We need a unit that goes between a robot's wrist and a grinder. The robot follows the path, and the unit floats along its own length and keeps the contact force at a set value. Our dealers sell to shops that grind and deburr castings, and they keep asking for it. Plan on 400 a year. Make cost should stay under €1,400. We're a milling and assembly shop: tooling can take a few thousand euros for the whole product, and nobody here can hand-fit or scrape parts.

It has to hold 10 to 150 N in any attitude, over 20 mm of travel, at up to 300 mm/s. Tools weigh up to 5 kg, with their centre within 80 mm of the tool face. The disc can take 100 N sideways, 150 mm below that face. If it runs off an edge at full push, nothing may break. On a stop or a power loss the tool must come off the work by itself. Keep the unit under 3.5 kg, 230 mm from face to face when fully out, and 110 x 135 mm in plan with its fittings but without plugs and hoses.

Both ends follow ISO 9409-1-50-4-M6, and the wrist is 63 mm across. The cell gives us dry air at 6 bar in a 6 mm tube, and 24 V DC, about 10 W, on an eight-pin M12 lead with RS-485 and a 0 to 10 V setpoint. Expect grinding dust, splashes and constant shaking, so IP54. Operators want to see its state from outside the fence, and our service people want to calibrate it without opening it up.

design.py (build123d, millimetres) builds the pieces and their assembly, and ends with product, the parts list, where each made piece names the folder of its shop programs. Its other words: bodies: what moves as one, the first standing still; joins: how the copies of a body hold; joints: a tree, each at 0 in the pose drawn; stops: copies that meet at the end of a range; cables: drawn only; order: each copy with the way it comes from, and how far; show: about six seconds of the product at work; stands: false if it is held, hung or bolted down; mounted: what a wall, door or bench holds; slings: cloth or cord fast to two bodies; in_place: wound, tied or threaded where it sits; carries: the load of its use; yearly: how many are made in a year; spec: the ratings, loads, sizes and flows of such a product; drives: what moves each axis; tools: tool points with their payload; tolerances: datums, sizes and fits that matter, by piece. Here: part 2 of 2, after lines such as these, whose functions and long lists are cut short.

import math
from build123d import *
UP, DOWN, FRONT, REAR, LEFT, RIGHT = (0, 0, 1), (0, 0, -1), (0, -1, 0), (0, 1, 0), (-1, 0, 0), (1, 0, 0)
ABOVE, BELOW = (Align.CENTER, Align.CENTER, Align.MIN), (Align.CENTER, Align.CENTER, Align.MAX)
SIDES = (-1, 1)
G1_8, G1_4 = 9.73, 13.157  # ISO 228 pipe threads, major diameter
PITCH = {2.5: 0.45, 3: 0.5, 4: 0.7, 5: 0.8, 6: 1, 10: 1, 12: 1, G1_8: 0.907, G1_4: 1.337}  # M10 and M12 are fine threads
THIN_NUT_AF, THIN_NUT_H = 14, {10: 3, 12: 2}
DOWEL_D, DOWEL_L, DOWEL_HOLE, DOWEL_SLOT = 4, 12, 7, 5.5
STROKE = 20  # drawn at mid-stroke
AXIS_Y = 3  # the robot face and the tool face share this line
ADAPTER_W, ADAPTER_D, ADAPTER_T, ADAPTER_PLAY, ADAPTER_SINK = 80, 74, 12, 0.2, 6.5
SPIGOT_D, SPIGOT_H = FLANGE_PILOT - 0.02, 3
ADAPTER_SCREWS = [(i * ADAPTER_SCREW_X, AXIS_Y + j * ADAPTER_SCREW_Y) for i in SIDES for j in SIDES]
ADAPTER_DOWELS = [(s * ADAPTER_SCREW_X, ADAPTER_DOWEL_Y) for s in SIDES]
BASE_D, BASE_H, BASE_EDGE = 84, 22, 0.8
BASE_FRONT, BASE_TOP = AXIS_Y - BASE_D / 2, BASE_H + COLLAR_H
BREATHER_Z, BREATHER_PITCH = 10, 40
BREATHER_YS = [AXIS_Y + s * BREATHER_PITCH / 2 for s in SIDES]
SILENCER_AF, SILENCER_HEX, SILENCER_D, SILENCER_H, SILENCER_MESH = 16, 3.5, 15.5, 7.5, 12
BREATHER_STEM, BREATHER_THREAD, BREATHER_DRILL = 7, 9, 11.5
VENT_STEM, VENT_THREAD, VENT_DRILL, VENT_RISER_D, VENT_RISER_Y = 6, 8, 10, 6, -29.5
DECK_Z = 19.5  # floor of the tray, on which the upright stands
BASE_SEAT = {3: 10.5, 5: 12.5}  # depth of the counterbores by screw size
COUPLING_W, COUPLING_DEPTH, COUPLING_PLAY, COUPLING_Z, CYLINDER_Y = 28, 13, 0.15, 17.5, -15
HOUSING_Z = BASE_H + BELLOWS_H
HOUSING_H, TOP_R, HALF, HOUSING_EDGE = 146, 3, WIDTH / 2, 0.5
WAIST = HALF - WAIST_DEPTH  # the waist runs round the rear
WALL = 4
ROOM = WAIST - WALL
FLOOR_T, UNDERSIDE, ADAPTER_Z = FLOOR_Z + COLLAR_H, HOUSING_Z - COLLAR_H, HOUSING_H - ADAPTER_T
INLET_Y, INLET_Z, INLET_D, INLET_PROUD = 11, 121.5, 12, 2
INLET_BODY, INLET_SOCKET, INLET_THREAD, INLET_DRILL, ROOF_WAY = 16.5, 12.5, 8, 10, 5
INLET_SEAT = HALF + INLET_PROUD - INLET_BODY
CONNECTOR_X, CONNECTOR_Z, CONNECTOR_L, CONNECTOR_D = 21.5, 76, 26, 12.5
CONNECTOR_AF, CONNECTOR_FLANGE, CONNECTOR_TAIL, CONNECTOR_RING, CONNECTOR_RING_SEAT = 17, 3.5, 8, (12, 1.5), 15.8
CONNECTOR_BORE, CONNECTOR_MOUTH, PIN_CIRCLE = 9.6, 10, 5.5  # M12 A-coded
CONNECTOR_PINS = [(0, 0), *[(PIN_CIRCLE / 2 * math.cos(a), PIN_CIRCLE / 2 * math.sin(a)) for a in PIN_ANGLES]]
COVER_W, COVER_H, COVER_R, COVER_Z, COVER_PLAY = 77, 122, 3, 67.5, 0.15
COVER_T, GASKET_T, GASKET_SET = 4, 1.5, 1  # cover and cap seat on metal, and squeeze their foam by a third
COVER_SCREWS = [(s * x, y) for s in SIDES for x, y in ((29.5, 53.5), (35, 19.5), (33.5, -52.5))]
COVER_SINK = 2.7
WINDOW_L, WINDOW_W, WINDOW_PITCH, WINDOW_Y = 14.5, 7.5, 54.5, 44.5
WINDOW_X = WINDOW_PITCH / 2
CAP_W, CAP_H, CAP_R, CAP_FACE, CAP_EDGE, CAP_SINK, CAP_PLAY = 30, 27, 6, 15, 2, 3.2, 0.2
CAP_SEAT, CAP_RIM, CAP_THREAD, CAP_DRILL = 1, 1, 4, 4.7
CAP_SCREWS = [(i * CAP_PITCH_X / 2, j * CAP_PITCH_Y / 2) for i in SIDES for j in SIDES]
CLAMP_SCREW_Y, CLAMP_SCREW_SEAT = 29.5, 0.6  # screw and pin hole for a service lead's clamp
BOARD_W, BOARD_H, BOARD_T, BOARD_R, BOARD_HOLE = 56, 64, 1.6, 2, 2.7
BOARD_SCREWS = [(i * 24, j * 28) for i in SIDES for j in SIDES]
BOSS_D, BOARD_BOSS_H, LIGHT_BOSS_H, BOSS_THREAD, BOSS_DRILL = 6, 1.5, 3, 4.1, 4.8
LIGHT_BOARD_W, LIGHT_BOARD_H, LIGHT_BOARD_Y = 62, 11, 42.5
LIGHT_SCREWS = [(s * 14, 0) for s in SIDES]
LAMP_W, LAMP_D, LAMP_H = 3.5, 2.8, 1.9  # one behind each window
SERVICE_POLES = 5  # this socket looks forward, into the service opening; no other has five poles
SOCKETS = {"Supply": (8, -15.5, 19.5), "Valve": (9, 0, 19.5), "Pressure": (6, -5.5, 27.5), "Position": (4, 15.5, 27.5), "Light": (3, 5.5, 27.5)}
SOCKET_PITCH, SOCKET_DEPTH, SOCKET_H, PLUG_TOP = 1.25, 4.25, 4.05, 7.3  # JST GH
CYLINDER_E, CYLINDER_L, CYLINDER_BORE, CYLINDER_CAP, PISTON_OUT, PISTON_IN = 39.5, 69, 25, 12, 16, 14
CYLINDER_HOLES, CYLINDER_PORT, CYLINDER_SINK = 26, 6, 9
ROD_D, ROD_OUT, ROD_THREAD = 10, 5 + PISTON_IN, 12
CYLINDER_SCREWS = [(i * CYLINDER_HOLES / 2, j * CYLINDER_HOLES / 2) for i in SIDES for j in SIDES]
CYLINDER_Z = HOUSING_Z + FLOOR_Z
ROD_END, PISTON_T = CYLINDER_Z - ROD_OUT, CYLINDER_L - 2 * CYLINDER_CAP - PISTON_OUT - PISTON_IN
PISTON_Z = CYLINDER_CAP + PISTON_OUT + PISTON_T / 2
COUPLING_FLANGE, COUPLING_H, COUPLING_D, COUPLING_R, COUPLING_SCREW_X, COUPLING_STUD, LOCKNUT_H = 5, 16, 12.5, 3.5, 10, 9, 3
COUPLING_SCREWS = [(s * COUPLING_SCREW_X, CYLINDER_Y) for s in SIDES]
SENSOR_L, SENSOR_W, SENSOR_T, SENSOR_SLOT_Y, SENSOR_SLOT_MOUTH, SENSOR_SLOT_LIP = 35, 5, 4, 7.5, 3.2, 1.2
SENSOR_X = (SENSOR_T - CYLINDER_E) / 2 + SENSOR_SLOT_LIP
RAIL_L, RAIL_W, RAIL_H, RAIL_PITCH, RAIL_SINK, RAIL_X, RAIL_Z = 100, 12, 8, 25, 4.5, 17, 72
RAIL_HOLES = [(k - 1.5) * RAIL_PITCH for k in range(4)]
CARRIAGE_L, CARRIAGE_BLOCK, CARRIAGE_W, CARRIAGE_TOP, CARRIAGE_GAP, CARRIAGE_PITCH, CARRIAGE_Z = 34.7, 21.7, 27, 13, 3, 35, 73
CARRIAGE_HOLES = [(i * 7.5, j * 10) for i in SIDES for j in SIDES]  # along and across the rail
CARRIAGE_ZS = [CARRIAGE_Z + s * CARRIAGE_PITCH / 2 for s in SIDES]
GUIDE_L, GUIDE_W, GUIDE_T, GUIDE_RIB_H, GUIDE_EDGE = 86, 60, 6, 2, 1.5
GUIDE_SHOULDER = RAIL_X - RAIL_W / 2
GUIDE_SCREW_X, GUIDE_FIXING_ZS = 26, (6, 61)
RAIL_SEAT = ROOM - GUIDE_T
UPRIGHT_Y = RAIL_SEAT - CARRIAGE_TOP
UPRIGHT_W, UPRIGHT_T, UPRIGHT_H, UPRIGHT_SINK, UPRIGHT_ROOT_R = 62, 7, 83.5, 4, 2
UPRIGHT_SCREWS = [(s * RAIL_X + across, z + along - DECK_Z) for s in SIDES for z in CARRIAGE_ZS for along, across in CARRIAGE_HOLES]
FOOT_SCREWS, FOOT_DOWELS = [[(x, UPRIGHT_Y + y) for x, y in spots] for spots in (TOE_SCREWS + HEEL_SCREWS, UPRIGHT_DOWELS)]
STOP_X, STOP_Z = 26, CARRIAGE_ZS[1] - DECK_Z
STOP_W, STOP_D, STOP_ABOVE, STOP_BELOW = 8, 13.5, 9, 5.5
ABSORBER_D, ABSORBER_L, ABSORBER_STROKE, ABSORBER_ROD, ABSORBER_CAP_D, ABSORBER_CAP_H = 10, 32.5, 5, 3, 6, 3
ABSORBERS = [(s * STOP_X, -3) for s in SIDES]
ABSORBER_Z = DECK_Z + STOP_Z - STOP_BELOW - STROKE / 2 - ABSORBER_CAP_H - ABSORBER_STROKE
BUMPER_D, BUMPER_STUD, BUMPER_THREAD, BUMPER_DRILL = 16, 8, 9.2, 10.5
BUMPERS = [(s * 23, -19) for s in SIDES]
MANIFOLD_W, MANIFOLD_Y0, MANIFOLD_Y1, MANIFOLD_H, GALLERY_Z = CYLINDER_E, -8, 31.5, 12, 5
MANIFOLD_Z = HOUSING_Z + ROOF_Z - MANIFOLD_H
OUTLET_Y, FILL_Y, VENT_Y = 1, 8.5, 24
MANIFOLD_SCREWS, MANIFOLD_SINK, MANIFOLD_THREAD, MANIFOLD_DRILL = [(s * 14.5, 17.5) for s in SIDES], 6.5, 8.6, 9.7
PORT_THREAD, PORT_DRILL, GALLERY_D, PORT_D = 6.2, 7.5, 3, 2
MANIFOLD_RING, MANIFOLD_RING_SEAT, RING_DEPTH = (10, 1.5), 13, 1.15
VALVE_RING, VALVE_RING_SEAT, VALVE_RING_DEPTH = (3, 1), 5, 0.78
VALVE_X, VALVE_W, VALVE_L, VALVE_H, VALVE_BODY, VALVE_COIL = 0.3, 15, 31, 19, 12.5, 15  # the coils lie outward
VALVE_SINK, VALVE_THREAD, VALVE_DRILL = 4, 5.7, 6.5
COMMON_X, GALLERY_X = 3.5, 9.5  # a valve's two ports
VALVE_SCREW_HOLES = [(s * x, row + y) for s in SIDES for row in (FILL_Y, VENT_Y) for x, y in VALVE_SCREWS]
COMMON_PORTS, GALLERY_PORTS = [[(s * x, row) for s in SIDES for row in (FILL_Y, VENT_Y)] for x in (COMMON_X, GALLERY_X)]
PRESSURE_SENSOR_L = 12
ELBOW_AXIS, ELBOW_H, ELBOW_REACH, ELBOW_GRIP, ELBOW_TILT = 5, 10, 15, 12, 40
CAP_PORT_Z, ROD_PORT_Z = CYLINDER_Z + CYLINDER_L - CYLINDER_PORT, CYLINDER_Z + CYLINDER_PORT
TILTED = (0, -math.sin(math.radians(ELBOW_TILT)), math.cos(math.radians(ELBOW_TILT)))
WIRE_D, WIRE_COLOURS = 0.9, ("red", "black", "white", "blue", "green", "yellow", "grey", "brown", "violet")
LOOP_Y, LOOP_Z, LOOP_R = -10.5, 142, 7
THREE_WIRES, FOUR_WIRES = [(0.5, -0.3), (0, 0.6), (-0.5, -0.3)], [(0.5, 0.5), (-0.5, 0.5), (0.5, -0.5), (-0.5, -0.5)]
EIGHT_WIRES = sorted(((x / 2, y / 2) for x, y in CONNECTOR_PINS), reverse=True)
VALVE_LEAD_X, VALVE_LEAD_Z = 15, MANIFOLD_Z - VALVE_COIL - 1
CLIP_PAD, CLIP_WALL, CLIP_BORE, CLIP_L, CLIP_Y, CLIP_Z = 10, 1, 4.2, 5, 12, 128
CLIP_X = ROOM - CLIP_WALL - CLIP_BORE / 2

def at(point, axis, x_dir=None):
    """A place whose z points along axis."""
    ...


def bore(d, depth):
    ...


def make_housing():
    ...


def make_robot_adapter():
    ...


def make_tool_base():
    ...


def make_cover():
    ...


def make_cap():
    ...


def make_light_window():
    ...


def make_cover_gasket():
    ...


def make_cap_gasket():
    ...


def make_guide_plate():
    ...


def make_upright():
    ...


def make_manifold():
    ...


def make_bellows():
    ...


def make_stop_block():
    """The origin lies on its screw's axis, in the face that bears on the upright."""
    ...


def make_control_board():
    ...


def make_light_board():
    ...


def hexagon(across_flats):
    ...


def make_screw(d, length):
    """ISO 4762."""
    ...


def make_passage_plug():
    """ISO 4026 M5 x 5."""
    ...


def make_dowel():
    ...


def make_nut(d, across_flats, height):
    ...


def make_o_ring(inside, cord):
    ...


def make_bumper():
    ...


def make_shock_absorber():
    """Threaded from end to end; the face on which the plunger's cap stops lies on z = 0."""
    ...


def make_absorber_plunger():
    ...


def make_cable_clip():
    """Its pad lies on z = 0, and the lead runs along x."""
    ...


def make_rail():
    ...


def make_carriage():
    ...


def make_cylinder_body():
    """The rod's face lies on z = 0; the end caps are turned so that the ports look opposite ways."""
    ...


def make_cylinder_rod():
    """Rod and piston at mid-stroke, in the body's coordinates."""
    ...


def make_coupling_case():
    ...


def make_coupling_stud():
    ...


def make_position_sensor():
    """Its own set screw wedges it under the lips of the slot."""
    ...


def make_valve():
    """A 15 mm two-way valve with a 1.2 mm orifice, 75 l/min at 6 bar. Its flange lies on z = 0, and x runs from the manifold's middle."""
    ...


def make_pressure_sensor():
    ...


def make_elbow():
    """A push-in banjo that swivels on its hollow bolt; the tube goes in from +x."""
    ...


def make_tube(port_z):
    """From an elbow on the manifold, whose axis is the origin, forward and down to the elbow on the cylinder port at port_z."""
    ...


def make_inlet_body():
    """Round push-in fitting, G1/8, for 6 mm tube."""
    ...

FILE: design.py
def make_inlet_collar():
    with BuildPart() as collar:
        with Locations((0, 0, INLET_BODY + 1)):
            Cylinder(5.75, 2, align=ABOVE)
            fillet(collar.edges().group_by(Axis.Z)[-1], 0.9)
            Cylinder(3.97, 6, align=BELOW)
        with Locations((0, 0, INLET_BODY - 3)):
            Cylinder(4.45, 2, align=BELOW)  # barbs behind the body's lip
        Hole(3.05, 2 * INLET_BODY)
    return collar.part


def make_silencer():
    with BuildPart() as body:
        extrude(hexagon(SILENCER_AF), amount=SILENCER_HEX)
        Cone(SILENCER_AF / 2 + SILENCER_HEX - 0.2, SILENCER_AF / 2 - 0.2, SILENCER_HEX, align=ABOVE, mode=Mode.INTERSECT)
        Cylinder(SILENCER_D / 2, SILENCER_H, align=ABOVE)
        fillet(body.edges().group_by(Axis.Z)[-1], 1.4)  # the rim is rolled over the mesh
        Cylinder(G1_4 / 2, BREATHER_STEM, align=BELOW)
        with Locations((0, 0, SILENCER_H)):
            bore(SILENCER_MESH, 3.5)
            bore(8, SILENCER_H + BREATHER_STEM)
    return body.part


def make_silencer_mesh():
    with BuildPart() as mesh:
        with Locations((0, 0, SILENCER_H - 0.8)):
            Cylinder(SILENCER_MESH / 2, 2.7, align=BELOW)
            Box(SILENCER_MESH, 1.5, 0.8, align=BELOW, mode=Mode.SUBTRACT)
    return mesh.part


def make_base_vent():
    with BuildPart() as vent:
        Cylinder(G1_4 / 2, VENT_STEM, align=BELOW)
        chamfer(vent.edges().filter_by(GeomType.CIRCLE), 0.4)
        extrude(hexagon(3), amount=-2, mode=Mode.SUBTRACT)
    return vent.part


def make_connector_shell():
    """M12 A-coded panel plug, IEC 61076-2-101."""
    with BuildPart() as shell:
        extrude(hexagon(CONNECTOR_AF), amount=CONNECTOR_FLANGE)
        Cylinder(CONNECTOR_RING_SEAT / 2, RING_DEPTH, align=ABOVE, mode=Mode.SUBTRACT)
        with Locations((0, 0, CONNECTOR_FLANGE)):
            Cylinder(CONNECTOR_D / 2, CONNECTOR_L - CONNECTOR_MOUTH - CONNECTOR_FLANGE, align=ABOVE)
        with Locations((0, 0, CONNECTOR_L)):
            Cylinder(6, CONNECTOR_L + CONNECTOR_TAIL, align=BELOW)
            fillet(shell.edges().group_by(Axis.Z)[-1], 0.9)
            bore(CONNECTOR_BORE, CONNECTOR_L + CONNECTOR_TAIL)
        with Locations((0, 0, CONNECTOR_FLANGE)):
            bore(CONNECTOR_BORE + 1, 2)
    return shell.part


def make_connector_insert():
    with BuildPart() as insert:
        with Locations((0, 0, CONNECTOR_L - CONNECTOR_MOUTH)):
            Cylinder(CONNECTOR_BORE / 2, CONNECTOR_L - CONNECTOR_MOUTH + CONNECTOR_TAIL, align=BELOW)
            with Locations(*CONNECTOR_PINS):
                Cylinder(0.4, 7, align=ABOVE)
            with Locations((0, CONNECTOR_BORE / 2 - 0.6)):
                Box(1, 1, 8, align=ABOVE)  # coding key
        with Locations((0, 0, CONNECTOR_FLANGE)):
            Cylinder(CONNECTOR_BORE / 2 + 0.5, 2, align=BELOW)  # rib that locks it in the shell
    return insert.part


def make_socket(poles):
    width = (poles - 1) * SOCKET_PITCH
    with BuildPart() as socket:
        Box(width + 4.5, SOCKET_DEPTH, SOCKET_H, align=ABOVE)
        with Locations((0, 0, 1)):
            Box(width + 2.6, 2.6, SOCKET_H, align=ABOVE, mode=Mode.SUBTRACT)
            with Locations((0, 1.5)):
                Box(1.6, 1.4, SOCKET_H, align=ABOVE, mode=Mode.SUBTRACT)  # keyway of the latch
    return socket.part


def make_plug(poles):
    width = (poles - 1) * SOCKET_PITCH
    with BuildPart() as plug:
        with Locations((0, 0, 1)):
            Box(width + 2.64, 2.64, PLUG_TOP - 1, align=ABOVE)  # its contacts grip the socket's pins
            with Locations((0, 1.5)):
                Box(1.5, 1.2, PLUG_TOP - 2, align=ABOVE)  # latch
    return plug.part


def make_status_lamp():
    with BuildPart() as lamp:
        Box(LAMP_W, LAMP_D, LAMP_H, align=ABOVE)
        with Locations((0, 0, LAMP_H)):
            bore(2.4, 0.2)
    return lamp.part


# ---------------------------------------------------------------- places

ON_HOUSING = Pos(0, 0, HOUSING_Z)
ON_ADAPTER = ON_HOUSING * Pos(0, 0, ADAPTER_Z)
ON_COVER = at((0, -HALF, HOUSING_Z + COVER_Z), FRONT, RIGHT)
ON_BOARD = ON_COVER * at((0, 0, -COVER_T - BOARD_BOSS_H), DOWN, LEFT)
ON_LIGHT_BOARD = ON_COVER * Pos(0, LIGHT_BOARD_Y, -COVER_T - LIGHT_BOSS_H - BOARD_T)
ON_GUIDE = at((0, ROOM, RAIL_Z), FRONT, RIGHT)
ON_UPRIGHT = Pos(0, UPRIGHT_Y, DECK_Z)
ON_STOPS = [ON_UPRIGHT * Pos(s * STOP_X, -UPRIGHT_T, STOP_Z) for s in SIDES]
ON_CYLINDER = Pos(0, CYLINDER_Y, CYLINDER_Z)
ON_MANIFOLD = Pos(0, 0, MANIFOLD_Z)
ON_PUSH_FILL, ON_PUSH_VENT, ON_LIFT_FILL, ON_LIFT_VENT = [ON_MANIFOLD * at((0, y, 0), UP, side) for side in (LEFT, RIGHT) for y in (FILL_Y, VENT_Y)]
ON_INLET = ON_HOUSING * at((INLET_SEAT, INLET_Y, INLET_Z), RIGHT)
ON_EXHAUST = ON_HOUSING * at((0, HALF, INLET_Z), REAR, UP)
ON_CONNECTOR = ON_HOUSING * at((CONNECTOR_X, WAIST, CONNECTOR_Z), REAR, UP)
ON_SILENCERS = [at((HALF, y, BREATHER_Z), RIGHT, UP) for y in BREATHER_YS]
ON_SOCKETS = {name: ON_BOARD * Pos(x, y, BOARD_T) for name, (poles, x, y) in SOCKETS.items()}
ON_LIGHT_SOCKET = ON_LIGHT_BOARD * at((0, 0, 0), DOWN, LEFT)
ON_SERVICE_SOCKET = ON_BOARD * at((0, 0, 0), DOWN, LEFT)
ON_LAMPS = [ON_LIGHT_BOARD * Pos(s * WINDOW_X, WINDOW_Y - LIGHT_BOARD_Y, BOARD_T) for s in SIDES]
POLES = {name: poles for name, (poles, x, y) in SOCKETS.items()}

# The bellows' lips, the gaskets and the O-rings are drawn at their free size, into what squeezes them.
if __name__ == "__main__":
    m25x3, m25x5, m25x8, m25x20 = [make_screw(2.5, length) for length in (3, 5, 8, 20)]
    m3x6, m3x8, m3x12, m3x14 = [make_screw(3, length) for length in (6, 8, 12, 14)]
    m4x10, m4x20, m5x16, m6x14 = make_screw(4, 10), make_screw(4, 20), make_screw(5, 16), make_screw(6, 14)
    dowel, passage_plug, elbow, silencer, mesh = make_dowel(), make_passage_plug(), make_elbow(), make_silencer(), make_silencer_mesh()
    rail, carriage, valve, valve_ring = make_rail(), make_carriage(), make_valve(), make_o_ring(*VALVE_RING)
    assembly = Compound(children=[
        ON_HOUSING * make_housing(),  # Housing-1
        ON_ADAPTER * make_robot_adapter(),  # Robot adapter-1
        *[ON_ADAPTER * Pos(x, y, ADAPTER_T - ADAPTER_SINK) * m6x14 for x, y in ADAPTER_SCREWS],  # Adapter screw, thread lock
        *[ON_ADAPTER * Pos(x, y, -DOWEL_L / 2) * dowel for x, y in ADAPTER_DOWELS],  # Adapter dowel
        Location() * make_tool_base(),  # Tool base-1
        Pos(0, 0, BASE_H) * make_bellows(),  # Bellows-1
        *[place * silencer for place in ON_SILENCERS],  # Base silencer
        ON_EXHAUST * silencer,  # Exhaust silencer-1
        *[place * mesh for place in (*ON_SILENCERS, ON_EXHAUST)],  # Silencer mesh
        at((0, BASE_FRONT, BREATHER_Z), FRONT) * make_base_vent(),  # Base vent-1
        ON_GUIDE * make_guide_plate(),  # Guide plate-1
        *[ON_HOUSING * at((s * GUIDE_SCREW_X, WAIST, z), REAR) * m4x10 for s in SIDES for z in GUIDE_FIXING_ZS],  # Guide screw, sealed, thread lock
        *[ON_HOUSING * at((0, WAIST, z), FRONT) * dowel for z in GUIDE_FIXING_ZS],  # Guide dowel
        *[at((s * RAIL_X, RAIL_SEAT, RAIL_Z), FRONT, UP) * rail for s in SIDES],  # Rail
        *[ON_GUIDE * Pos(s * RAIL_X, y, GUIDE_T + RAIL_H - RAIL_SINK) * m3x8 for s in SIDES for y in RAIL_HOLES],  # Rail screw, thread lock
        *[at((s * RAIL_X, RAIL_SEAT, z), FRONT, UP) * carriage for s in SIDES for z in CARRIAGE_ZS],  # Carriage
        ON_UPRIGHT * make_upright(),  # Upright-1
        *[ON_UPRIGHT * at((x, UPRIGHT_SINK - UPRIGHT_T, z), FRONT) * m3x6 for x, z in UPRIGHT_SCREWS],  # Carriage screw, thread lock
        *[at((x, y, BASE_SEAT[5]), DOWN) * m5x16 for x, y in FOOT_SCREWS],  # Foot screw, sealed, thread lock
        *[Pos(x, y, DECK_Z - DOWEL_L / 2) * dowel for x, y in FOOT_DOWELS],  # Foot dowel
        *[at((x, y, UNDERSIDE), DOWN) * make_bumper() for x, y in BUMPERS],  # Bumper
        *[Pos(x, y, ABSORBER_Z) * make_shock_absorber() for x, y in ABSORBERS],  # Shock absorber
        *[Pos(x, y, ABSORBER_Z) * make_absorber_plunger() for x, y in ABSORBERS],  # Absorber plunger
        *[at((x, y, UNDERSIDE), DOWN, RIGHT) * make_nut(ABSORBER_D, THIN_NUT_AF, THIN_NUT_H[ABSORBER_D]) for x, y in ABSORBERS],  # Absorber nut, thread lock
        *[place * make_stop_block() for place in ON_STOPS],  # Stop block
        *[place * at((0, -STOP_D, 0), FRONT) * m4x20 for place in ON_STOPS],  # Stop screw, thread lock
        ON_CYLINDER * make_cylinder_body(),  # Cylinder body-1
        ON_CYLINDER * make_cylinder_rod(),  # Cylinder rod-1
        ON_CYLINDER * Pos(SENSOR_X, SENSOR_SLOT_Y, PISTON_Z) * make_position_sensor(),  # Position sensor-1
        *[at((x, CYLINDER_Y + y, UNDERSIDE + CYLINDER_SINK), DOWN) * m5x16 for x, y in CYLINDER_SCREWS],  # Cylinder screw, thread lock
        Pos(0, CYLINDER_Y, COUPLING_Z) * make_coupling_case(),  # Coupling case-1
        Pos(0, CYLINDER_Y, COUPLING_Z) * make_coupling_stud(),  # Coupling stud-1
        Pos(0, CYLINDER_Y, ROD_END - LOCKNUT_H) * make_nut(6, 10, LOCKNUT_H),  # Locknut, thread lock-1
        *[at((x, y, BASE_SEAT[3]), DOWN) * m3x12 for x, y in COUPLING_SCREWS],  # Base screw, sealed, thread lock
        ON_MANIFOLD * make_manifold(),  # Manifold-1
        *[ON_MANIFOLD * Pos(0, y, MANIFOLD_H - RING_DEPTH / 2) * make_o_ring(*MANIFOLD_RING) for y in (FILL_Y, VENT_Y)],  # Manifold O-ring
        *[ON_ADAPTER * Pos(x, y, -MANIFOLD_SINK) * m4x20 for x, y in MANIFOLD_SCREWS],  # Manifold screw, sealed, thread lock
        *[ON_ADAPTER * Pos(0, y) * passage_plug for y in (INLET_Y, VENT_Y)],  # Passage plug, thread sealant
        *[place * valve for place in (ON_PUSH_FILL, ON_LIFT_VENT)],  # Proportional valve, normally shut
        *[place * valve for place in (ON_PUSH_VENT, ON_LIFT_FILL)],  # Proportional valve, normally open
        *[ON_MANIFOLD * Pos(x, y, -VALVE_RING_DEPTH / 2) * valve_ring for x, y in COMMON_PORTS + GALLERY_PORTS],  # Valve O-ring
        *[ON_MANIFOLD * at((x, y, VALVE_SINK - VALVE_H), DOWN) * m25x20 for x, y in VALVE_SCREW_HOLES],  # Valve screw, thread lock
        *[ON_MANIFOLD * at((s * GALLERY_X, MANIFOLD_Y0, GALLERY_Z), FRONT, RIGHT) * make_pressure_sensor() for s in SIDES],  # Pressure sensor
        *[ON_MANIFOLD * at((s * MANIFOLD_W / 2, OUTLET_Y, GALLERY_Z), (s, 0, 0), FRONT) * elbow for s in SIDES],  # Elbow
        *[at((s * CYLINDER_E / 2, CYLINDER_Y, z), (s, 0, 0), TILTED) * elbow for s, z in zip(SIDES, (CAP_PORT_Z, ROD_PORT_Z))],  # Elbow
        ON_MANIFOLD * Pos(-MANIFOLD_W / 2 - ELBOW_AXIS, OUTLET_Y, GALLERY_Z) * make_tube(CAP_PORT_Z),  # Push tube-1
        ON_MANIFOLD * Pos(MANIFOLD_W / 2 + ELBOW_AXIS, OUTLET_Y, GALLERY_Z) * make_tube(ROD_PORT_Z),  # Lift tube-1
        ON_INLET * make_inlet_body(),  # Air inlet-1
        ON_INLET * make_inlet_collar(),  # Air inlet collar-1
        ON_CONNECTOR * make_connector_shell(),  # Connector shell-1
        ON_CONNECTOR * make_connector_insert(),  # Connector insert-1
        ON_CONNECTOR * Pos(0, 0, RING_DEPTH / 2) * make_o_ring(*CONNECTOR_RING),  # Connector O-ring-1
        ON_CONNECTOR * at((0, 0, -WALL), DOWN, REAR) * make_nut(12, THIN_NUT_AF, THIN_NUT_H[12]),  # Connector nut, thread lock-1
        at((ROOM, CLIP_Y, CLIP_Z), LEFT, FRONT) * make_cable_clip(),  # Cable clip-1
        ON_COVER * make_cover(),  # Cover-1
        ON_COVER * Pos(0, 0, -COVER_T - (GASKET_T + GASKET_SET) / 2) * make_cover_gasket(),  # Cover gasket-1
        *[ON_COVER * Pos(x, y, -COVER_SINK) * m25x8 for x, y in COVER_SCREWS],  # Cover screw, thread lock
        *[ON_COVER * Pos(s * WINDOW_X, WINDOW_Y, -COVER_T) * make_light_window() for s in SIDES],  # Light window
        ON_COVER * Pos(0, CLAMP_SCREW_Y, CLAMP_SCREW_SEAT) * m25x3,  # Clamp screw, thread lock-1
        ON_COVER * Pos(0, 0, CAP_SEAT) * make_cap(),  # Cap-1
        ON_COVER * Pos(0, 0, CAP_SEAT - (GASKET_T - GASKET_SET) / 2) * make_cap_gasket(),  # Cap gasket-1
        *[ON_COVER * Pos(x, y, CAP_FACE - CAP_SINK) * m3x14 for x, y in CAP_SCREWS],  # Cap screw, thread lock
        ON_BOARD * make_control_board(),  # Control board-1
        ON_LIGHT_BOARD * make_light_board(),  # Light board-1
        *[ON_BOARD * Pos(x, y, BOARD_T) * m25x5 for x, y in BOARD_SCREWS],  # Board screw, thread lock
        *[ON_LIGHT_BOARD * at((x, y, 0), DOWN) * m25x5 for x, y in LIGHT_SCREWS],  # Board screw, thread lock
        ON_SOCKETS["Supply"] * make_socket(POLES["Supply"]),  # Supply socket-1
        ON_SOCKETS["Supply"] * make_plug(POLES["Supply"]),  # Supply plug-1
        ON_SOCKETS["Valve"] * make_socket(POLES["Valve"]),  # Valve socket-1
        ON_SOCKETS["Valve"] * make_plug(POLES["Valve"]),  # Valve plug-1
        ON_SOCKETS["Pressure"] * make_socket(POLES["Pressure"]),  # Pressure socket-1
        ON_SOCKETS["Pressure"] * make_plug(POLES["Pressure"]),  # Pressure plug-1
        ON_SOCKETS["Position"] * make_socket(POLES["Position"]),  # Position socket-1
        ON_SOCKETS["Position"] * make_plug(POLES["Position"]),  # Position plug-1
        *[place * make_socket(POLES["Light"]) for place in (ON_SOCKETS["Light"], ON_LIGHT_SOCKET)],  # Light socket
        *[place * make_plug(POLES["Light"]) for place in (ON_SOCKETS["Light"], ON_LIGHT_SOCKET)],  # Light plug
        ON_SERVICE_SOCKET * make_socket(SERVICE_POLES),  # Service socket-1
        *[place * make_status_lamp() for place in ON_LAMPS],  # Status lamp
    ])


# ---------------------------------------------------------------- product


def copies(piece, count):
    return [f"{piece}-{k + 1}" for k in range(count)]


def screws(piece, count):
    """The grinder shakes every screw, so each has a dry locking patch, which doesn't harm the acrylic windows."""
    return copies(f"{piece} screw, thread lock", count)


def sealed_screws(piece, count):
    """Screws that pass through the enclosure also have a sealing coat under the head."""
    return copies(f"{piece} screw, sealed, thread lock", count)


def put(names, way, travel):
    return {"put": names, "from": way, "travel": travel}


def made(folder, material, finish):
    return {"folder": folder, "material": material, "finish": finish}


def bought(name, material, finish, grams, *threads):
    return {"bought": name, "material": material, "finish": finish, "grams": grams, "threads": list(threads)}


def thread(male, d, start, end):
    return {"male": male, "d": d, "pitch": PITCH[d], "from": start, "to": end}


def screw(size, finish="blackened steel"):
    return {"bought": f"ISO4762 {size}", "finish": finish}


def lead(socket, poles, bundle, *points):
    """Wires that run in a bundle through points with their headings, and end on these poles of a socket's plug."""
    wires = []
    for pole, (across, up) in zip(poles, bundle):
        end = ON_SOCKETS[socket] * Pos((pole - (POLES[socket] + 1) / 2) * SOCKET_PITCH, 0, PLUG_TOP)
        way = [(Vector(point) + Vector(RIGHT) * across + Vector(heading).cross(Vector(RIGHT)) * up, heading) for point, heading in points]
        wires.append({"d": WIRE_D, "finish": f"{WIRE_COLOURS[pole - 1]} plastic",
                      "through": [["housing", tuple(point), heading] for point, heading in (*way, (end.position, FRONT))]})
    return wires


def service_loop(x0, x1, first, second, quarters):
    """Turns of slack that wind from x0 to x1, and start with these two headings."""
    headings = [Vector(first), Vector(second), -Vector(first), -Vector(second)]
    return [(tuple(Vector(x0 + (x1 - x0) * k / quarters, LOOP_Y, LOOP_Z) - headings[(k + 1) % 4] * LOOP_R), tuple(headings[k % 4])) for k in range(quarters + 1)]


def valve_lead(side, y, poles, bundle):
    """Out of the coil's underside and forward beneath the coils."""
    x, drop = side * VALVE_LEAD_X, 3.8
    return lead("Valve", poles, bundle, ((x, y, VALVE_LEAD_Z), DOWN), ((x, y - drop, VALVE_LEAD_Z - drop), FRONT), *service_loop(x, side * 11, FRONT, UP, 8))


AIR_IN, AIR_OUT = (HALF, INLET_Y, HOUSING_Z + INLET_Z), (0, HALF, HOUSING_Z + INLET_Z)
CHAMBERS = [(8, CYLINDER_Y, CYLINDER_Z + z) for z in (CYLINDER_L - CYLINDER_CAP - 5, CYLINDER_CAP + 5)]
SENSOR_LEAD = (SENSOR_X, CYLINDER_Y + SENSOR_SLOT_Y)
PRESSURE_LEAD_Y, PRESSURE_LEAD_Z = MANIFOLD_Y0 - PRESSURE_SENSOR_L, MANIFOLD_Z + GALLERY_Z
LIGHT_LEAD = (ON_LIGHT_SOCKET * Pos(0, 0, PLUG_TOP)).position
VALVES = [*copies("Proportional valve, normally shut", 2), *copies("Proportional valve, normally open", 2)]
PLUGS = [*[f"{name} plug-1" for name in SOCKETS], "Light plug-2"]
DISC = [0, AXIS_Y, -150]  # where a grinder on the tool face meets the work
AL, HARD_AL, YELLOW, BLACK = "aluminium 6061-T6", "aluminium 7075-T6", "#f0c010 anodised aluminium", "#24232b anodised aluminium"
M5_STEM, G1_4_STEM = thread(True, 5, (0, 0, 0), (0, 0, -4)), thread(True, G1_4, (0, 0, 0), (0, 0, -BREATHER_STEM))
GUIDE_NAME = "profile rail and carriage miniature 12, standard, 100 long, two carriages of 2.84 kN"
CYLINDER_NAME = "low-friction compact air cylinder 25 x 30, double-acting, magnetic piston, inside thread M6, ports on opposite sides, 295 N at 6 bar"
COUPLING_NAME = "floating coupling M6 with flange, 540 N"
ABSORBER_NAME = "miniature hydraulic shock absorber M10 x 1, 5 mm stroke, 4 J, with end stop"
# The air enters a fill valve by its inner port and a vent valve by its outer one, so their poppets are balanced.
VALVE_NAME = "two-way proportional solenoid valve 15 mm, flange mount, pressure-balanced poppet, orifice 1.2, 0 to 7 bar on either port, 24 V 2 W, with lead"
INLET_NAME = "push-in pneumatic fitting G1/8, 6 mm tube, round, with sealing ring, 10 bar"
SILENCER_NAME = "flat pneumatic silencer G1/4, brass with sintered mesh, with thread sealant"
CONNECTOR_NAME = "circular connector M12 A, 8 pins, panel plug with lead, hexagon 17, with thread lock, 30 V, 2 A"
TUBE_NAME = "polyurethane air tube 4 x 2.5, 10 bar"

product = {
    "name": "Active force-controlled grinding compliance unit, robot end effector",
    "yearly": 400,
    "pieces": {
        "Housing": made("housing", AL, YELLOW),
        "Robot adapter": made("robot_adapter", AL, YELLOW),
        "Tool base": made("tool_base", AL, YELLOW),
        "Cover": made("cover", AL, BLACK),
        "Cap": made("cap", AL, BLACK),
        "Light window": made("light_window", "acrylic", "#c4c6d2 opal plastic"),
        "Cover gasket": made("cover_gasket", "foam", "black rubber"),  # both gaskets are closed-cell nitrile
        "Cap gasket": made("cap_gasket", "foam", "black rubber"),
        "Guide plate": made("guide_plate", HARD_AL, "aluminium"),
        "Upright": made("upright", HARD_AL, "aluminium"),
        "Manifold": made("manifold", AL, "anodised aluminium"),
        "Bellows": made("bellows", "rubber CR", "black rubber"),
        "Stop block": made("stop_block", AL, "anodised aluminium"),
        "Control board": made("control_board", "FR4", "green"),
        "Light board": made("light_board", "FR4", "white"),
        "Rail": bought(GUIDE_NAME, "bearing steel", "ground steel", 65),
        "Carriage": bought(GUIDE_NAME, "bearing steel", "ground steel", 34, *[thread(False, 3, (x, y, CARRIAGE_TOP), (x, y, CARRIAGE_TOP - 3.5)) for x, y in CARRIAGE_HOLES]),

        "Cylinder body": bought(CYLINDER_NAME, "aluminium", "aluminium", 192, *[thread(False, 5, (x, y, 0), (x, y, 10)) for x, y in CYLINDER_SCREWS],
                                *[thread(False, 5, (s * CYLINDER_E / 2, 0, z), (s * (CYLINDER_E / 2 - 5), 0, z)) for s, z in ((1, CYLINDER_PORT), (-1, CYLINDER_L - CYLINDER_PORT))]),
        "Cylinder rod": bought(CYLINDER_NAME, "stainless steel", "stainless steel", 48, thread(False, 6, (0, 0, -ROD_OUT), (0, 0, ROD_THREAD - ROD_OUT))),
        "Coupling case": bought(COUPLING_NAME, "steel", "blackened steel", 19, *[thread(False, 3, (s * COUPLING_SCREW_X, 0, 0), (s * COUPLING_SCREW_X, 0, COUPLING_FLANGE)) for s in SIDES]),
        "Coupling stud": bought(COUPLING_NAME, "steel", "blackened steel", 7, thread(True, 6, (0, 0, COUPLING_H), (0, 0, ROD_END - COUPLING_Z + COUPLING_STUD))),
        "Position sensor": bought("magnetic position sensor for a cylinder's T-slot, analogue, 40 mm range, 0.05 mm, 24 V, 0 to 10 V, with clamp screw and lead", "pa66", "black plastic", 3),
        "Shock absorber": bought(ABSORBER_NAME, "steel", "blackened steel", 15, thread(True, ABSORBER_D, (0, 0, 0), (0, 0, -ABSORBER_L))),
        "Absorber plunger": bought(ABSORBER_NAME, "steel", "ground steel", 1.5),
        "Absorber nut, thread lock": bought("thin nut M10x1, hexagon 14, 3 thick, steel", "steel", "zinc steel", 2.2, thread(False, ABSORBER_D, (0, 0, 0), (0, 0, THIN_NUT_H[ABSORBER_D]))),
        # polyurethane bonded to a steel stud, drawn as one piece
        "Bumper": bought("polyurethane bumper 16 x 16, 95 Shore A, M4 steel stud with thread lock", "TPU", "#c8641e plastic", 6, thread(True, 4, (0, 0, 0), (0, 0, -BUMPER_STUD))),
        "Proportional valve, normally shut": bought(VALVE_NAME + ", normally closed", "aluminium", "black anodised aluminium", 30),
        "Proportional valve, normally open": bought(VALVE_NAME + ", normally open", "aluminium", "black anodised aluminium", 30),
        "Pressure sensor": bought("pressure sensor M5, 0 to 10 bar, 3.3 V ratiometric, with sealing ring and lead", "stainless steel", "stainless steel", 6, M5_STEM),
        "Elbow": bought("miniature push-in banjo elbow M5 for 4 mm tube, swivelling, with sealing rings, 10 bar", "brass", "nickel", 6, M5_STEM),
        "Push tube": bought(TUBE_NAME + ", cut to 56", "TPU", "blue plastic", 0.5),
        "Lift tube": bought(TUBE_NAME + ", cut to 113", "TPU", "blue plastic", 1),
        "Air inlet": bought(INLET_NAME, "brass", "brass", 11, thread(True, G1_8, (0, 0, 0), (0, 0, -6))),
        "Air inlet collar": bought(INLET_NAME, "pom", "white plastic", 0.3),
        "Base silencer": bought(SILENCER_NAME, "brass", "brass", 13, G1_4_STEM),
        "Exhaust silencer": bought(SILENCER_NAME, "brass", "brass", 13, G1_4_STEM),
        "Silencer mesh": bought(SILENCER_NAME, "brass", "brass", 2),
        "Base vent": bought("sintered bronze breather vent plug G1/4, flush, with thread lock", "bronze", "#7a5226 bronze", 5, thread(True, G1_4, (0, 0, 0), (0, 0, -VENT_STEM))),
        "Connector shell": bought(CONNECTOR_NAME, "brass", "gold", 15, thread(True, 12, (0, 0, 0), (0, 0, -CONNECTOR_TAIL))),
        "Connector insert": bought(CONNECTOR_NAME, "pa66", "black plastic", 3),
        "Connector nut, thread lock": bought("thin panel nut M12x1, hexagon 14, 2 thick, brass", "brass", "nickel", 1.1, thread(False, 12, (0, 0, 0), (0, 0, THIN_NUT_H[12]))),
        "Cable clip": bought("self-adhesive nylon cable clip for bundles to 4 mm", "pa66", "white plastic", 0.2),
        **{f"{name} socket": bought(f"JST GH board socket, {poles} poles, 50 V 1 A", "pa66", "white plastic", round(0.04 * poles, 1)) for name, poles in POLES.items()},
        **{f"{name} plug": bought(f"JST GH latching plug, {poles} poles, 50 V 1 A", "pbt", "white plastic", round(0.03 * poles, 1)) for name, poles in POLES.items()},
        "Service socket": bought(f"JST GH board socket, {SERVICE_POLES} poles, 50 V 1 A", "pa66", "white plastic", round(0.04 * SERVICE_POLES, 1)),
        "Status lamp": bought("two-colour LED 3.5 x 2.8, red and green, surface mount, 20 mA", "pa66", "white plastic", 0.03),
        "Manifold O-ring": {"bought": "ORING 10x1.5", "material": "rubber NBR"},
        "Connector O-ring": {"bought": "ORING 12x1.5", "material": "rubber NBR"},
        "Valve O-ring": {"bought": "ORING 3x1", "material": "rubber NBR"},
        "Passage plug, thread sealant": {"bought": "ISO4026 M5x5"},
        "Locknut, thread lock": {"bought": "ISO4035 M6"},
        "Adapter dowel": {"bought": "ISO2338 4x12"},
        "Guide dowel": {"bought": "ISO2338 4x12"},
        "Foot dowel": {"bought": "ISO2338 4x12"},
        "Board screw, thread lock": screw("M2.5x5"),
        "Clamp screw, thread lock": screw("M2.5x3", "stainless steel"),
        "Cover screw, thread lock": screw("M2.5x8"),
        "Valve screw, thread lock": screw("M2.5x20"),
        "Carriage screw, thread lock": screw("M3x6"),
        "Rail screw, thread lock": screw("M3x8"),
        "Base screw, sealed, thread lock": screw("M3x12", "stainless steel"),
        "Cap screw, thread lock": screw("M3x14", "stainless steel"),
        "Guide screw, sealed, thread lock": screw("M4x10", "stainless steel"),
        "Stop screw, thread lock": screw("M4x20"),
        "Manifold screw, sealed, thread lock": screw("M4x20"),
        "Cylinder screw, thread lock": screw("M5x16"),
        "Foot screw, sealed, thread lock": screw("M5x16"),
        "Adapter screw, thread lock": screw("M6x14"),
    },
    "bodies": {
        "housing": ["Housing-1"],
        "slide": ["Tool base-1", *copies("Base silencer", 2), *copies("Silencer mesh", 2), "Base vent-1", *copies("Carriage", 4), "Upright-1", *screws("Carriage", 16),
                  *sealed_screws("Foot", 4), *copies("Foot dowel", 2), *screws("Stop", 2), *copies("Stop block", 2), "Cylinder rod-1", "Coupling case-1", "Coupling stud-1",
                  "Locknut, thread lock-1", *sealed_screws("Base", 2)],
    },
    "joins": [
        *[[pin, "Housing-1", "press"] for pin in copies("Guide dowel", 2) + copies("Adapter dowel", 2)],
        *[[pin, "Tool base-1", "press"] for pin in copies("Foot dowel", 2)],
        *[[window, "Cover-1", "glue"] for window in copies("Light window", 2)],
        ["Cable clip-1", "Housing-1", "glue"],
        ["Position sensor-1", "Cylinder body-1", "clamp"],
        *[[f"{name} socket-1", "Control board-1", "solder"] for name in SOCKETS],
        ["Light socket-2", "Light board-1", "solder"],
        ["Service socket-1", "Control board-1", "solder"],
        *[[lamp, "Light board-1", "solder"] for lamp in copies("Status lamp", 2)],
        ["Connector insert-1", "Connector shell-1", "press"],
        # the contacts grip, and a thumb latch locks each plug
        *[[plug, plug.replace("plug", "socket"), "press"] for plug in PLUGS],
        # each tube is pushed into an elbow, whose collet grips it
        *[[tube, f"Elbow-{k}", "press"] for tube, ends in (("Push tube-1", (1, 3)), ("Lift tube-1", (2, 4))) for k in ends],
    ],
    "joints": [{"name": "stroke", "type": "slide", "on": "housing", "moves": "slide", "at": [0, UPRIGHT_Y, CARRIAGE_Z], "axis": DOWN, "range": [-STROKE / 2, STROKE / 2]}],
    "stops": [{"joint": "stroke", "at": STROKE / 2, "between": ["Stop block-1", "Absorber plunger-1"]}, {"joint": "stroke", "at": -STROKE / 2, "between": ["Tool base-1", "Bumper-1"]}],
    # rated and peak are the push at 5 and 6 bar; the rod side lifts 206 and 247 N
    "drives": [{"joint": "stroke", "by": ["Cylinder body-1", "Cylinder rod-1"], "rated": 245, "peak": 295, "speed": 300, "brake": False}],
    "tools": [{"on": "Tool base-1", "at": [0, AXIS_Y, 0], "payload_kg": 5}],
    "slings": [["Bellows-1", "housing", "slide"]],  # a rubber bellows that is fast to both links: it folds, but never comes taut
    # Rails: 24 V, 0.1 A for logic, position sensor and lights, from the cell, on the M12 plug, through a 0.5 A fuse and a reverse-polarity diode;
    #   24 V, at most 7.6 W by the controller's limit, for the valves, on a pin, 0.75 A fuse and diode of its own, through the cell's stop relay;
    #   3.3 V, 0.15 A from the control board's converter, for processor, accelerometer, barometer, RS-485 and the two pressure sensors.
    # A stop or a power loss leaves the push chamber venting and the lift chamber filling: the tool is drawn off the work and held in.
    # M12 plug (both supplies, ground, RS-485, 0 to 10 V setpoint, fault line): eight cores to J1.
    # Fill and vent valve of the push and of the lift chamber, 79 mA each with all four on: four pairs to J2, low-side drivers Q1 to Q4 with shunts.
    # Push and lift pressure sensor: three cores each to J3, analogue inputs. Position sensor: three cores to J4, analogue input.
    # The barometer on the board reads the pressure in the housing, which bears on the bellows.
    # Status lamps, green by driver Q5 and red by Q6, 5 mA each: three cores from J5 to the light board, where the two lamps are in series.
    # Service socket J6: 3.3 V, ground, serial in, serial out and boot line. There is no brake and no fan.
    "cables": [
        *lead("Supply", range(1, 9), EIGHT_WIRES, ((CONNECTOR_X, WAIST - CONNECTOR_TAIL, HOUSING_Z + CONNECTOR_Z), FRONT),
              *[((CLIP_X, CLIP_Y - s * CLIP_L / 2, CLIP_Z), FRONT) for s in SIDES], *service_loop(CLIP_X, 20.5, FRONT, UP, 8)),
        *[wire for side, first in ((1, 1), (-1, 6)) for k, y in enumerate((FILL_Y, VENT_Y))
          for wire in valve_lead(side, y, (first + 2 * k, first + 2 * k + 1), FOUR_WIRES[2 * k:2 * k + 2])],
        *[wire for side, poles in ((1, (1, 2, 3)), (-1, (4, 5, 6))) for wire in
          lead("Pressure", poles, THREE_WIRES, ((side * GALLERY_X, PRESSURE_LEAD_Y, PRESSURE_LEAD_Z), FRONT),
               ((side * GALLERY_X, PRESSURE_LEAD_Y - 4.5, PRESSURE_LEAD_Z - 4.5), DOWN), *service_loop(side * 8.5, side * 4.5, DOWN, REAR, 7))],
        *lead("Position", (1, 2, 3), THREE_WIRES, ((*SENSOR_LEAD, CYLINDER_Z + PISTON_Z + SENSOR_L / 2), UP), ((*SENSOR_LEAD, CYLINDER_Z + CYLINDER_L), UP),
              *service_loop(-26, -20.5, UP, FRONT, 9)),
        *lead("Light", (1, 2, 3), [(-k * SOCKET_PITCH, 0) for k in (-1, 0, 1)], (tuple(LIGHT_LEAD), REAR), ((-2.5, -24, LIGHT_LEAD.Z - 7), DOWN)),
    ],
    "order": [
        {"put": ["Housing-1"]},
        put([*copies("Adapter dowel", 2), *copies("Passage plug, thread sealant", 2)], UP, 25),
        put(["Air inlet-1", "Air inlet collar-1"], RIGHT, 25),
        put(["Exhaust silencer-1", "Silencer mesh-3"], REAR, 15),
        {"group": "connector", "steps": [{"put": ["Connector shell-1", "Connector insert-1"]}, put(["Connector O-ring-1"], FRONT, 12)]},
        put(["@connector"], REAR, 20),
        put(["Connector nut, thread lock-1"], FRONT, 80),
        {"put": ["Cable clip-1"], "path": [[-3, 0, 0], [0, -75, 0]]},
        *[put([f"Shock absorber-{k}", f"Absorber plunger-{k}"], DOWN, 35) for k in (1, 2)],
        put(copies("Absorber nut, thread lock", 2), DOWN, 15),
        {"group": "manifold", "steps": [
            {"put": ["Manifold-1"]},
            put(["Elbow-1"], LEFT, 10),
            put(["Elbow-2"], RIGHT, 10),
            put(copies("Pressure sensor", 2), FRONT, 10),
            put(copies("Valve O-ring", 8), DOWN, 10),
            put(VALVES, DOWN, 10),
            put(screws("Valve", 8), DOWN, 25),
            put(copies("Manifold O-ring", 2), UP, 10)]},
        {"put": ["@manifold"], "path": [[0, 0, -1], [0, -85, 0]]},
        put(sealed_screws("Manifold", 2), UP, 45),
        {"group": "cylinder", "steps": [
            {"put": ["Cylinder body-1", "Cylinder rod-1"]},
            put(["Position sensor-1"], UP, 55),
            put(["Elbow-3"], LEFT, 10),
            put(["Elbow-4"], RIGHT, 10)]},
        {"put": ["@cylinder"], "path": [[0, 0, 1], [0, -4.5, 0], [0, 0, ROD_OUT - 0.5], [0, -55, 0]]},
        put(screws("Cylinder", 4), DOWN, 50),
        {"group": "coupling", "steps": [{"put": ["Coupling case-1", "Coupling stud-1"]}, put(["Locknut, thread lock-1"], UP, 15)]},
        put(["@coupling"], DOWN, 35),
        put(copies("Bumper", 2), DOWN, 15),
        {"group": "guide", "steps": [
            {"put": ["Guide plate-1"]},
            put(copies("Rail", 2), FRONT, 15),
            put(screws("Rail", 8), FRONT, 15),
            put(["Carriage-1", "Carriage-3"], UP, RAIL_L),
            put(["Carriage-2", "Carriage-4"], UP, RAIL_L),
            put(["Upright-1"], FRONT, 15),
            put(screws("Carriage", 16), FRONT, 15)]},  # the right ones first; the left ones once the slide has been run to and fro
        put(["@guide"], DOWN, RAIL_L),
        put(copies("Guide dowel", 2), REAR, 25),
        put(sealed_screws("Guide", 4), REAR, 25),
        put(copies("Stop block", 2), FRONT, 60),
        put(screws("Stop", 2), FRONT, 65),
        {"put": ["Push tube-1", "Lift tube-1"], "in_place": "threaded"},  # through the front; the elbows swivel to meet them
        # the base goes on while the gap above it is still open; its pocket keeps the coupling from turning
        {"group": "base", "steps": [{"put": ["Tool base-1"]}, put(copies("Foot dowel", 2), UP, 15), put(["Base vent-1"], FRONT, 15)]},
        put(["@base"], DOWN, 15),
        put([*sealed_screws("Foot", 4), *sealed_screws("Base", 2)], DOWN, 35),
        {"put": ["Bellows-1"], "in_place": "opened"},  # stretched by an eighth over the base, and let into its two grooves
        *[put([f"Base silencer-{k}", f"Silencer mesh-{k}"], RIGHT, 15) for k in (1, 2)],
        {"group": "control", "steps": [{"put": ["Control board-1"]}, put([f"{name} socket-1" for name in SOCKETS], REAR, 10), put(["Service socket-1"], FRONT, 10)]},
        {"group": "light", "steps": [{"put": ["Light board-1"]}, put(["Light socket-2"], REAR, 10), put(copies("Status lamp", 2), FRONT, 10)]},
        {"group": "cover", "steps": [
            {"put": ["Cover-1"]},
            put(copies("Light window", 2), REAR, 10),
            put(screws("Clamp", 1), FRONT, 12),
            put(["@control"], REAR, 15),
            put(["@light"], REAR, 15),
            put(screws("Board", 6), REAR, 12),
            # the plugs hang on their leads, and go in while the cover lies open before the housing
            put(PLUGS, REAR, 10)]},
        put(["Cover gasket-1"], FRONT, 10),
        put(["@cover"], FRONT, 20),
        put(screws("Cover", 6), FRONT, 15),
        put(["Cap gasket-1"], FRONT, 10),
        put(["Cap-1"], FRONT, 15),
        put(screws("Cap", 4), FRONT, 22),
        put(["Robot adapter-1"], UP, 20),
        put(screws("Adapter", 4), UP, 25),
    ],
    "show": [
        {"light": True, "seconds": 0.4},
        {"move": {"stroke": -STROKE / 2}, "seconds": 0.8},
        {"move": {"stroke": STROKE / 2}, "seconds": 1.4},
        {"move": {"stroke": -4}, "seconds": 0.9},
        {"move": {"stroke": 5}, "seconds": 0.7},
        {"move": {"stroke": -STROKE / 2}, "seconds": 1},
        {"move": {"stroke": 0}, "seconds": 0.8},
    ],
    "carries": [{"on": ["Tool base-1"], "newtons": 49}],
    "tolerances": {
        "Housing": {"general": "ISO 2768-mK", "datums": [[0, ROOM, COVER_Z], *[[0, WAIST - WALL / 2, z] for z in GUIDE_FIXING_ZS]],
                    "features": [{"at": at_hole, "size": "H6"} for at_hole in (*[[0, WAIST - WALL / 2, z] for z in GUIDE_FIXING_ZS],
                                                                               *[[x, y, ADAPTER_Z - DOWEL_L / 4] for x, y in ADAPTER_DOWELS])]},
        "Tool base": {"general": "ISO 2768-mK", "datums": [[0, 0, DECK_Z], *[[x, y, DECK_Z - DOWEL_L / 4] for x, y in FOOT_DOWELS]],
                      "features": [{"at": [x, y, DECK_Z - DOWEL_L / 4], "size": "H6"} for x, y in FOOT_DOWELS]},
        "Guide plate": {"general": "ISO 2768-mK", "datums": [[RAIL_X, 0, GUIDE_T], [GUIDE_SHOULDER, 0, GUIDE_T + GUIDE_RIB_H / 2]],
                        "features": [{"at": [-GUIDE_SHOULDER, 0, GUIDE_T + GUIDE_RIB_H / 2], "place": 0.02}]},
    },
    "stands": False,
    "mounted": ["Robot adapter-1"],
    "spec": {
        "size": [None, None, HOUSING_Z + HOUSING_H + SPIGOT_H],
        "grams": 2700,
        "volts": 24, "watts": 10, "ip": 54,
        "mates": [["Robot adapter-1", "PCD 50"], ["Tool base-1", "PCD 50"], ["Connector shell-1", "M12x1"]],
        "work": [{"drive": "stroke", "by": "fluid", "out": "stroke", "travel": STROKE, "newtons": 150, "rated": 245}],
        "loads": [{"on": "Tool base-1", "newtons": 150, "way": UP, "at": [0, AXIS_Y, 0]},
                  *[{"on": "Tool base-1", "newtons": 100, "way": way, "at": DISC} for way in (RIGHT, REAR)], {"in": "Manifold-1", "bar": 7}],
        "flows": [{"of": "air", "bar": 6, "in": start, "out": end, "bore": PORT_D} for chamber in CHAMBERS for start, end in ((AIR_IN, chamber), (chamber, AIR_OUT))],
    },
}
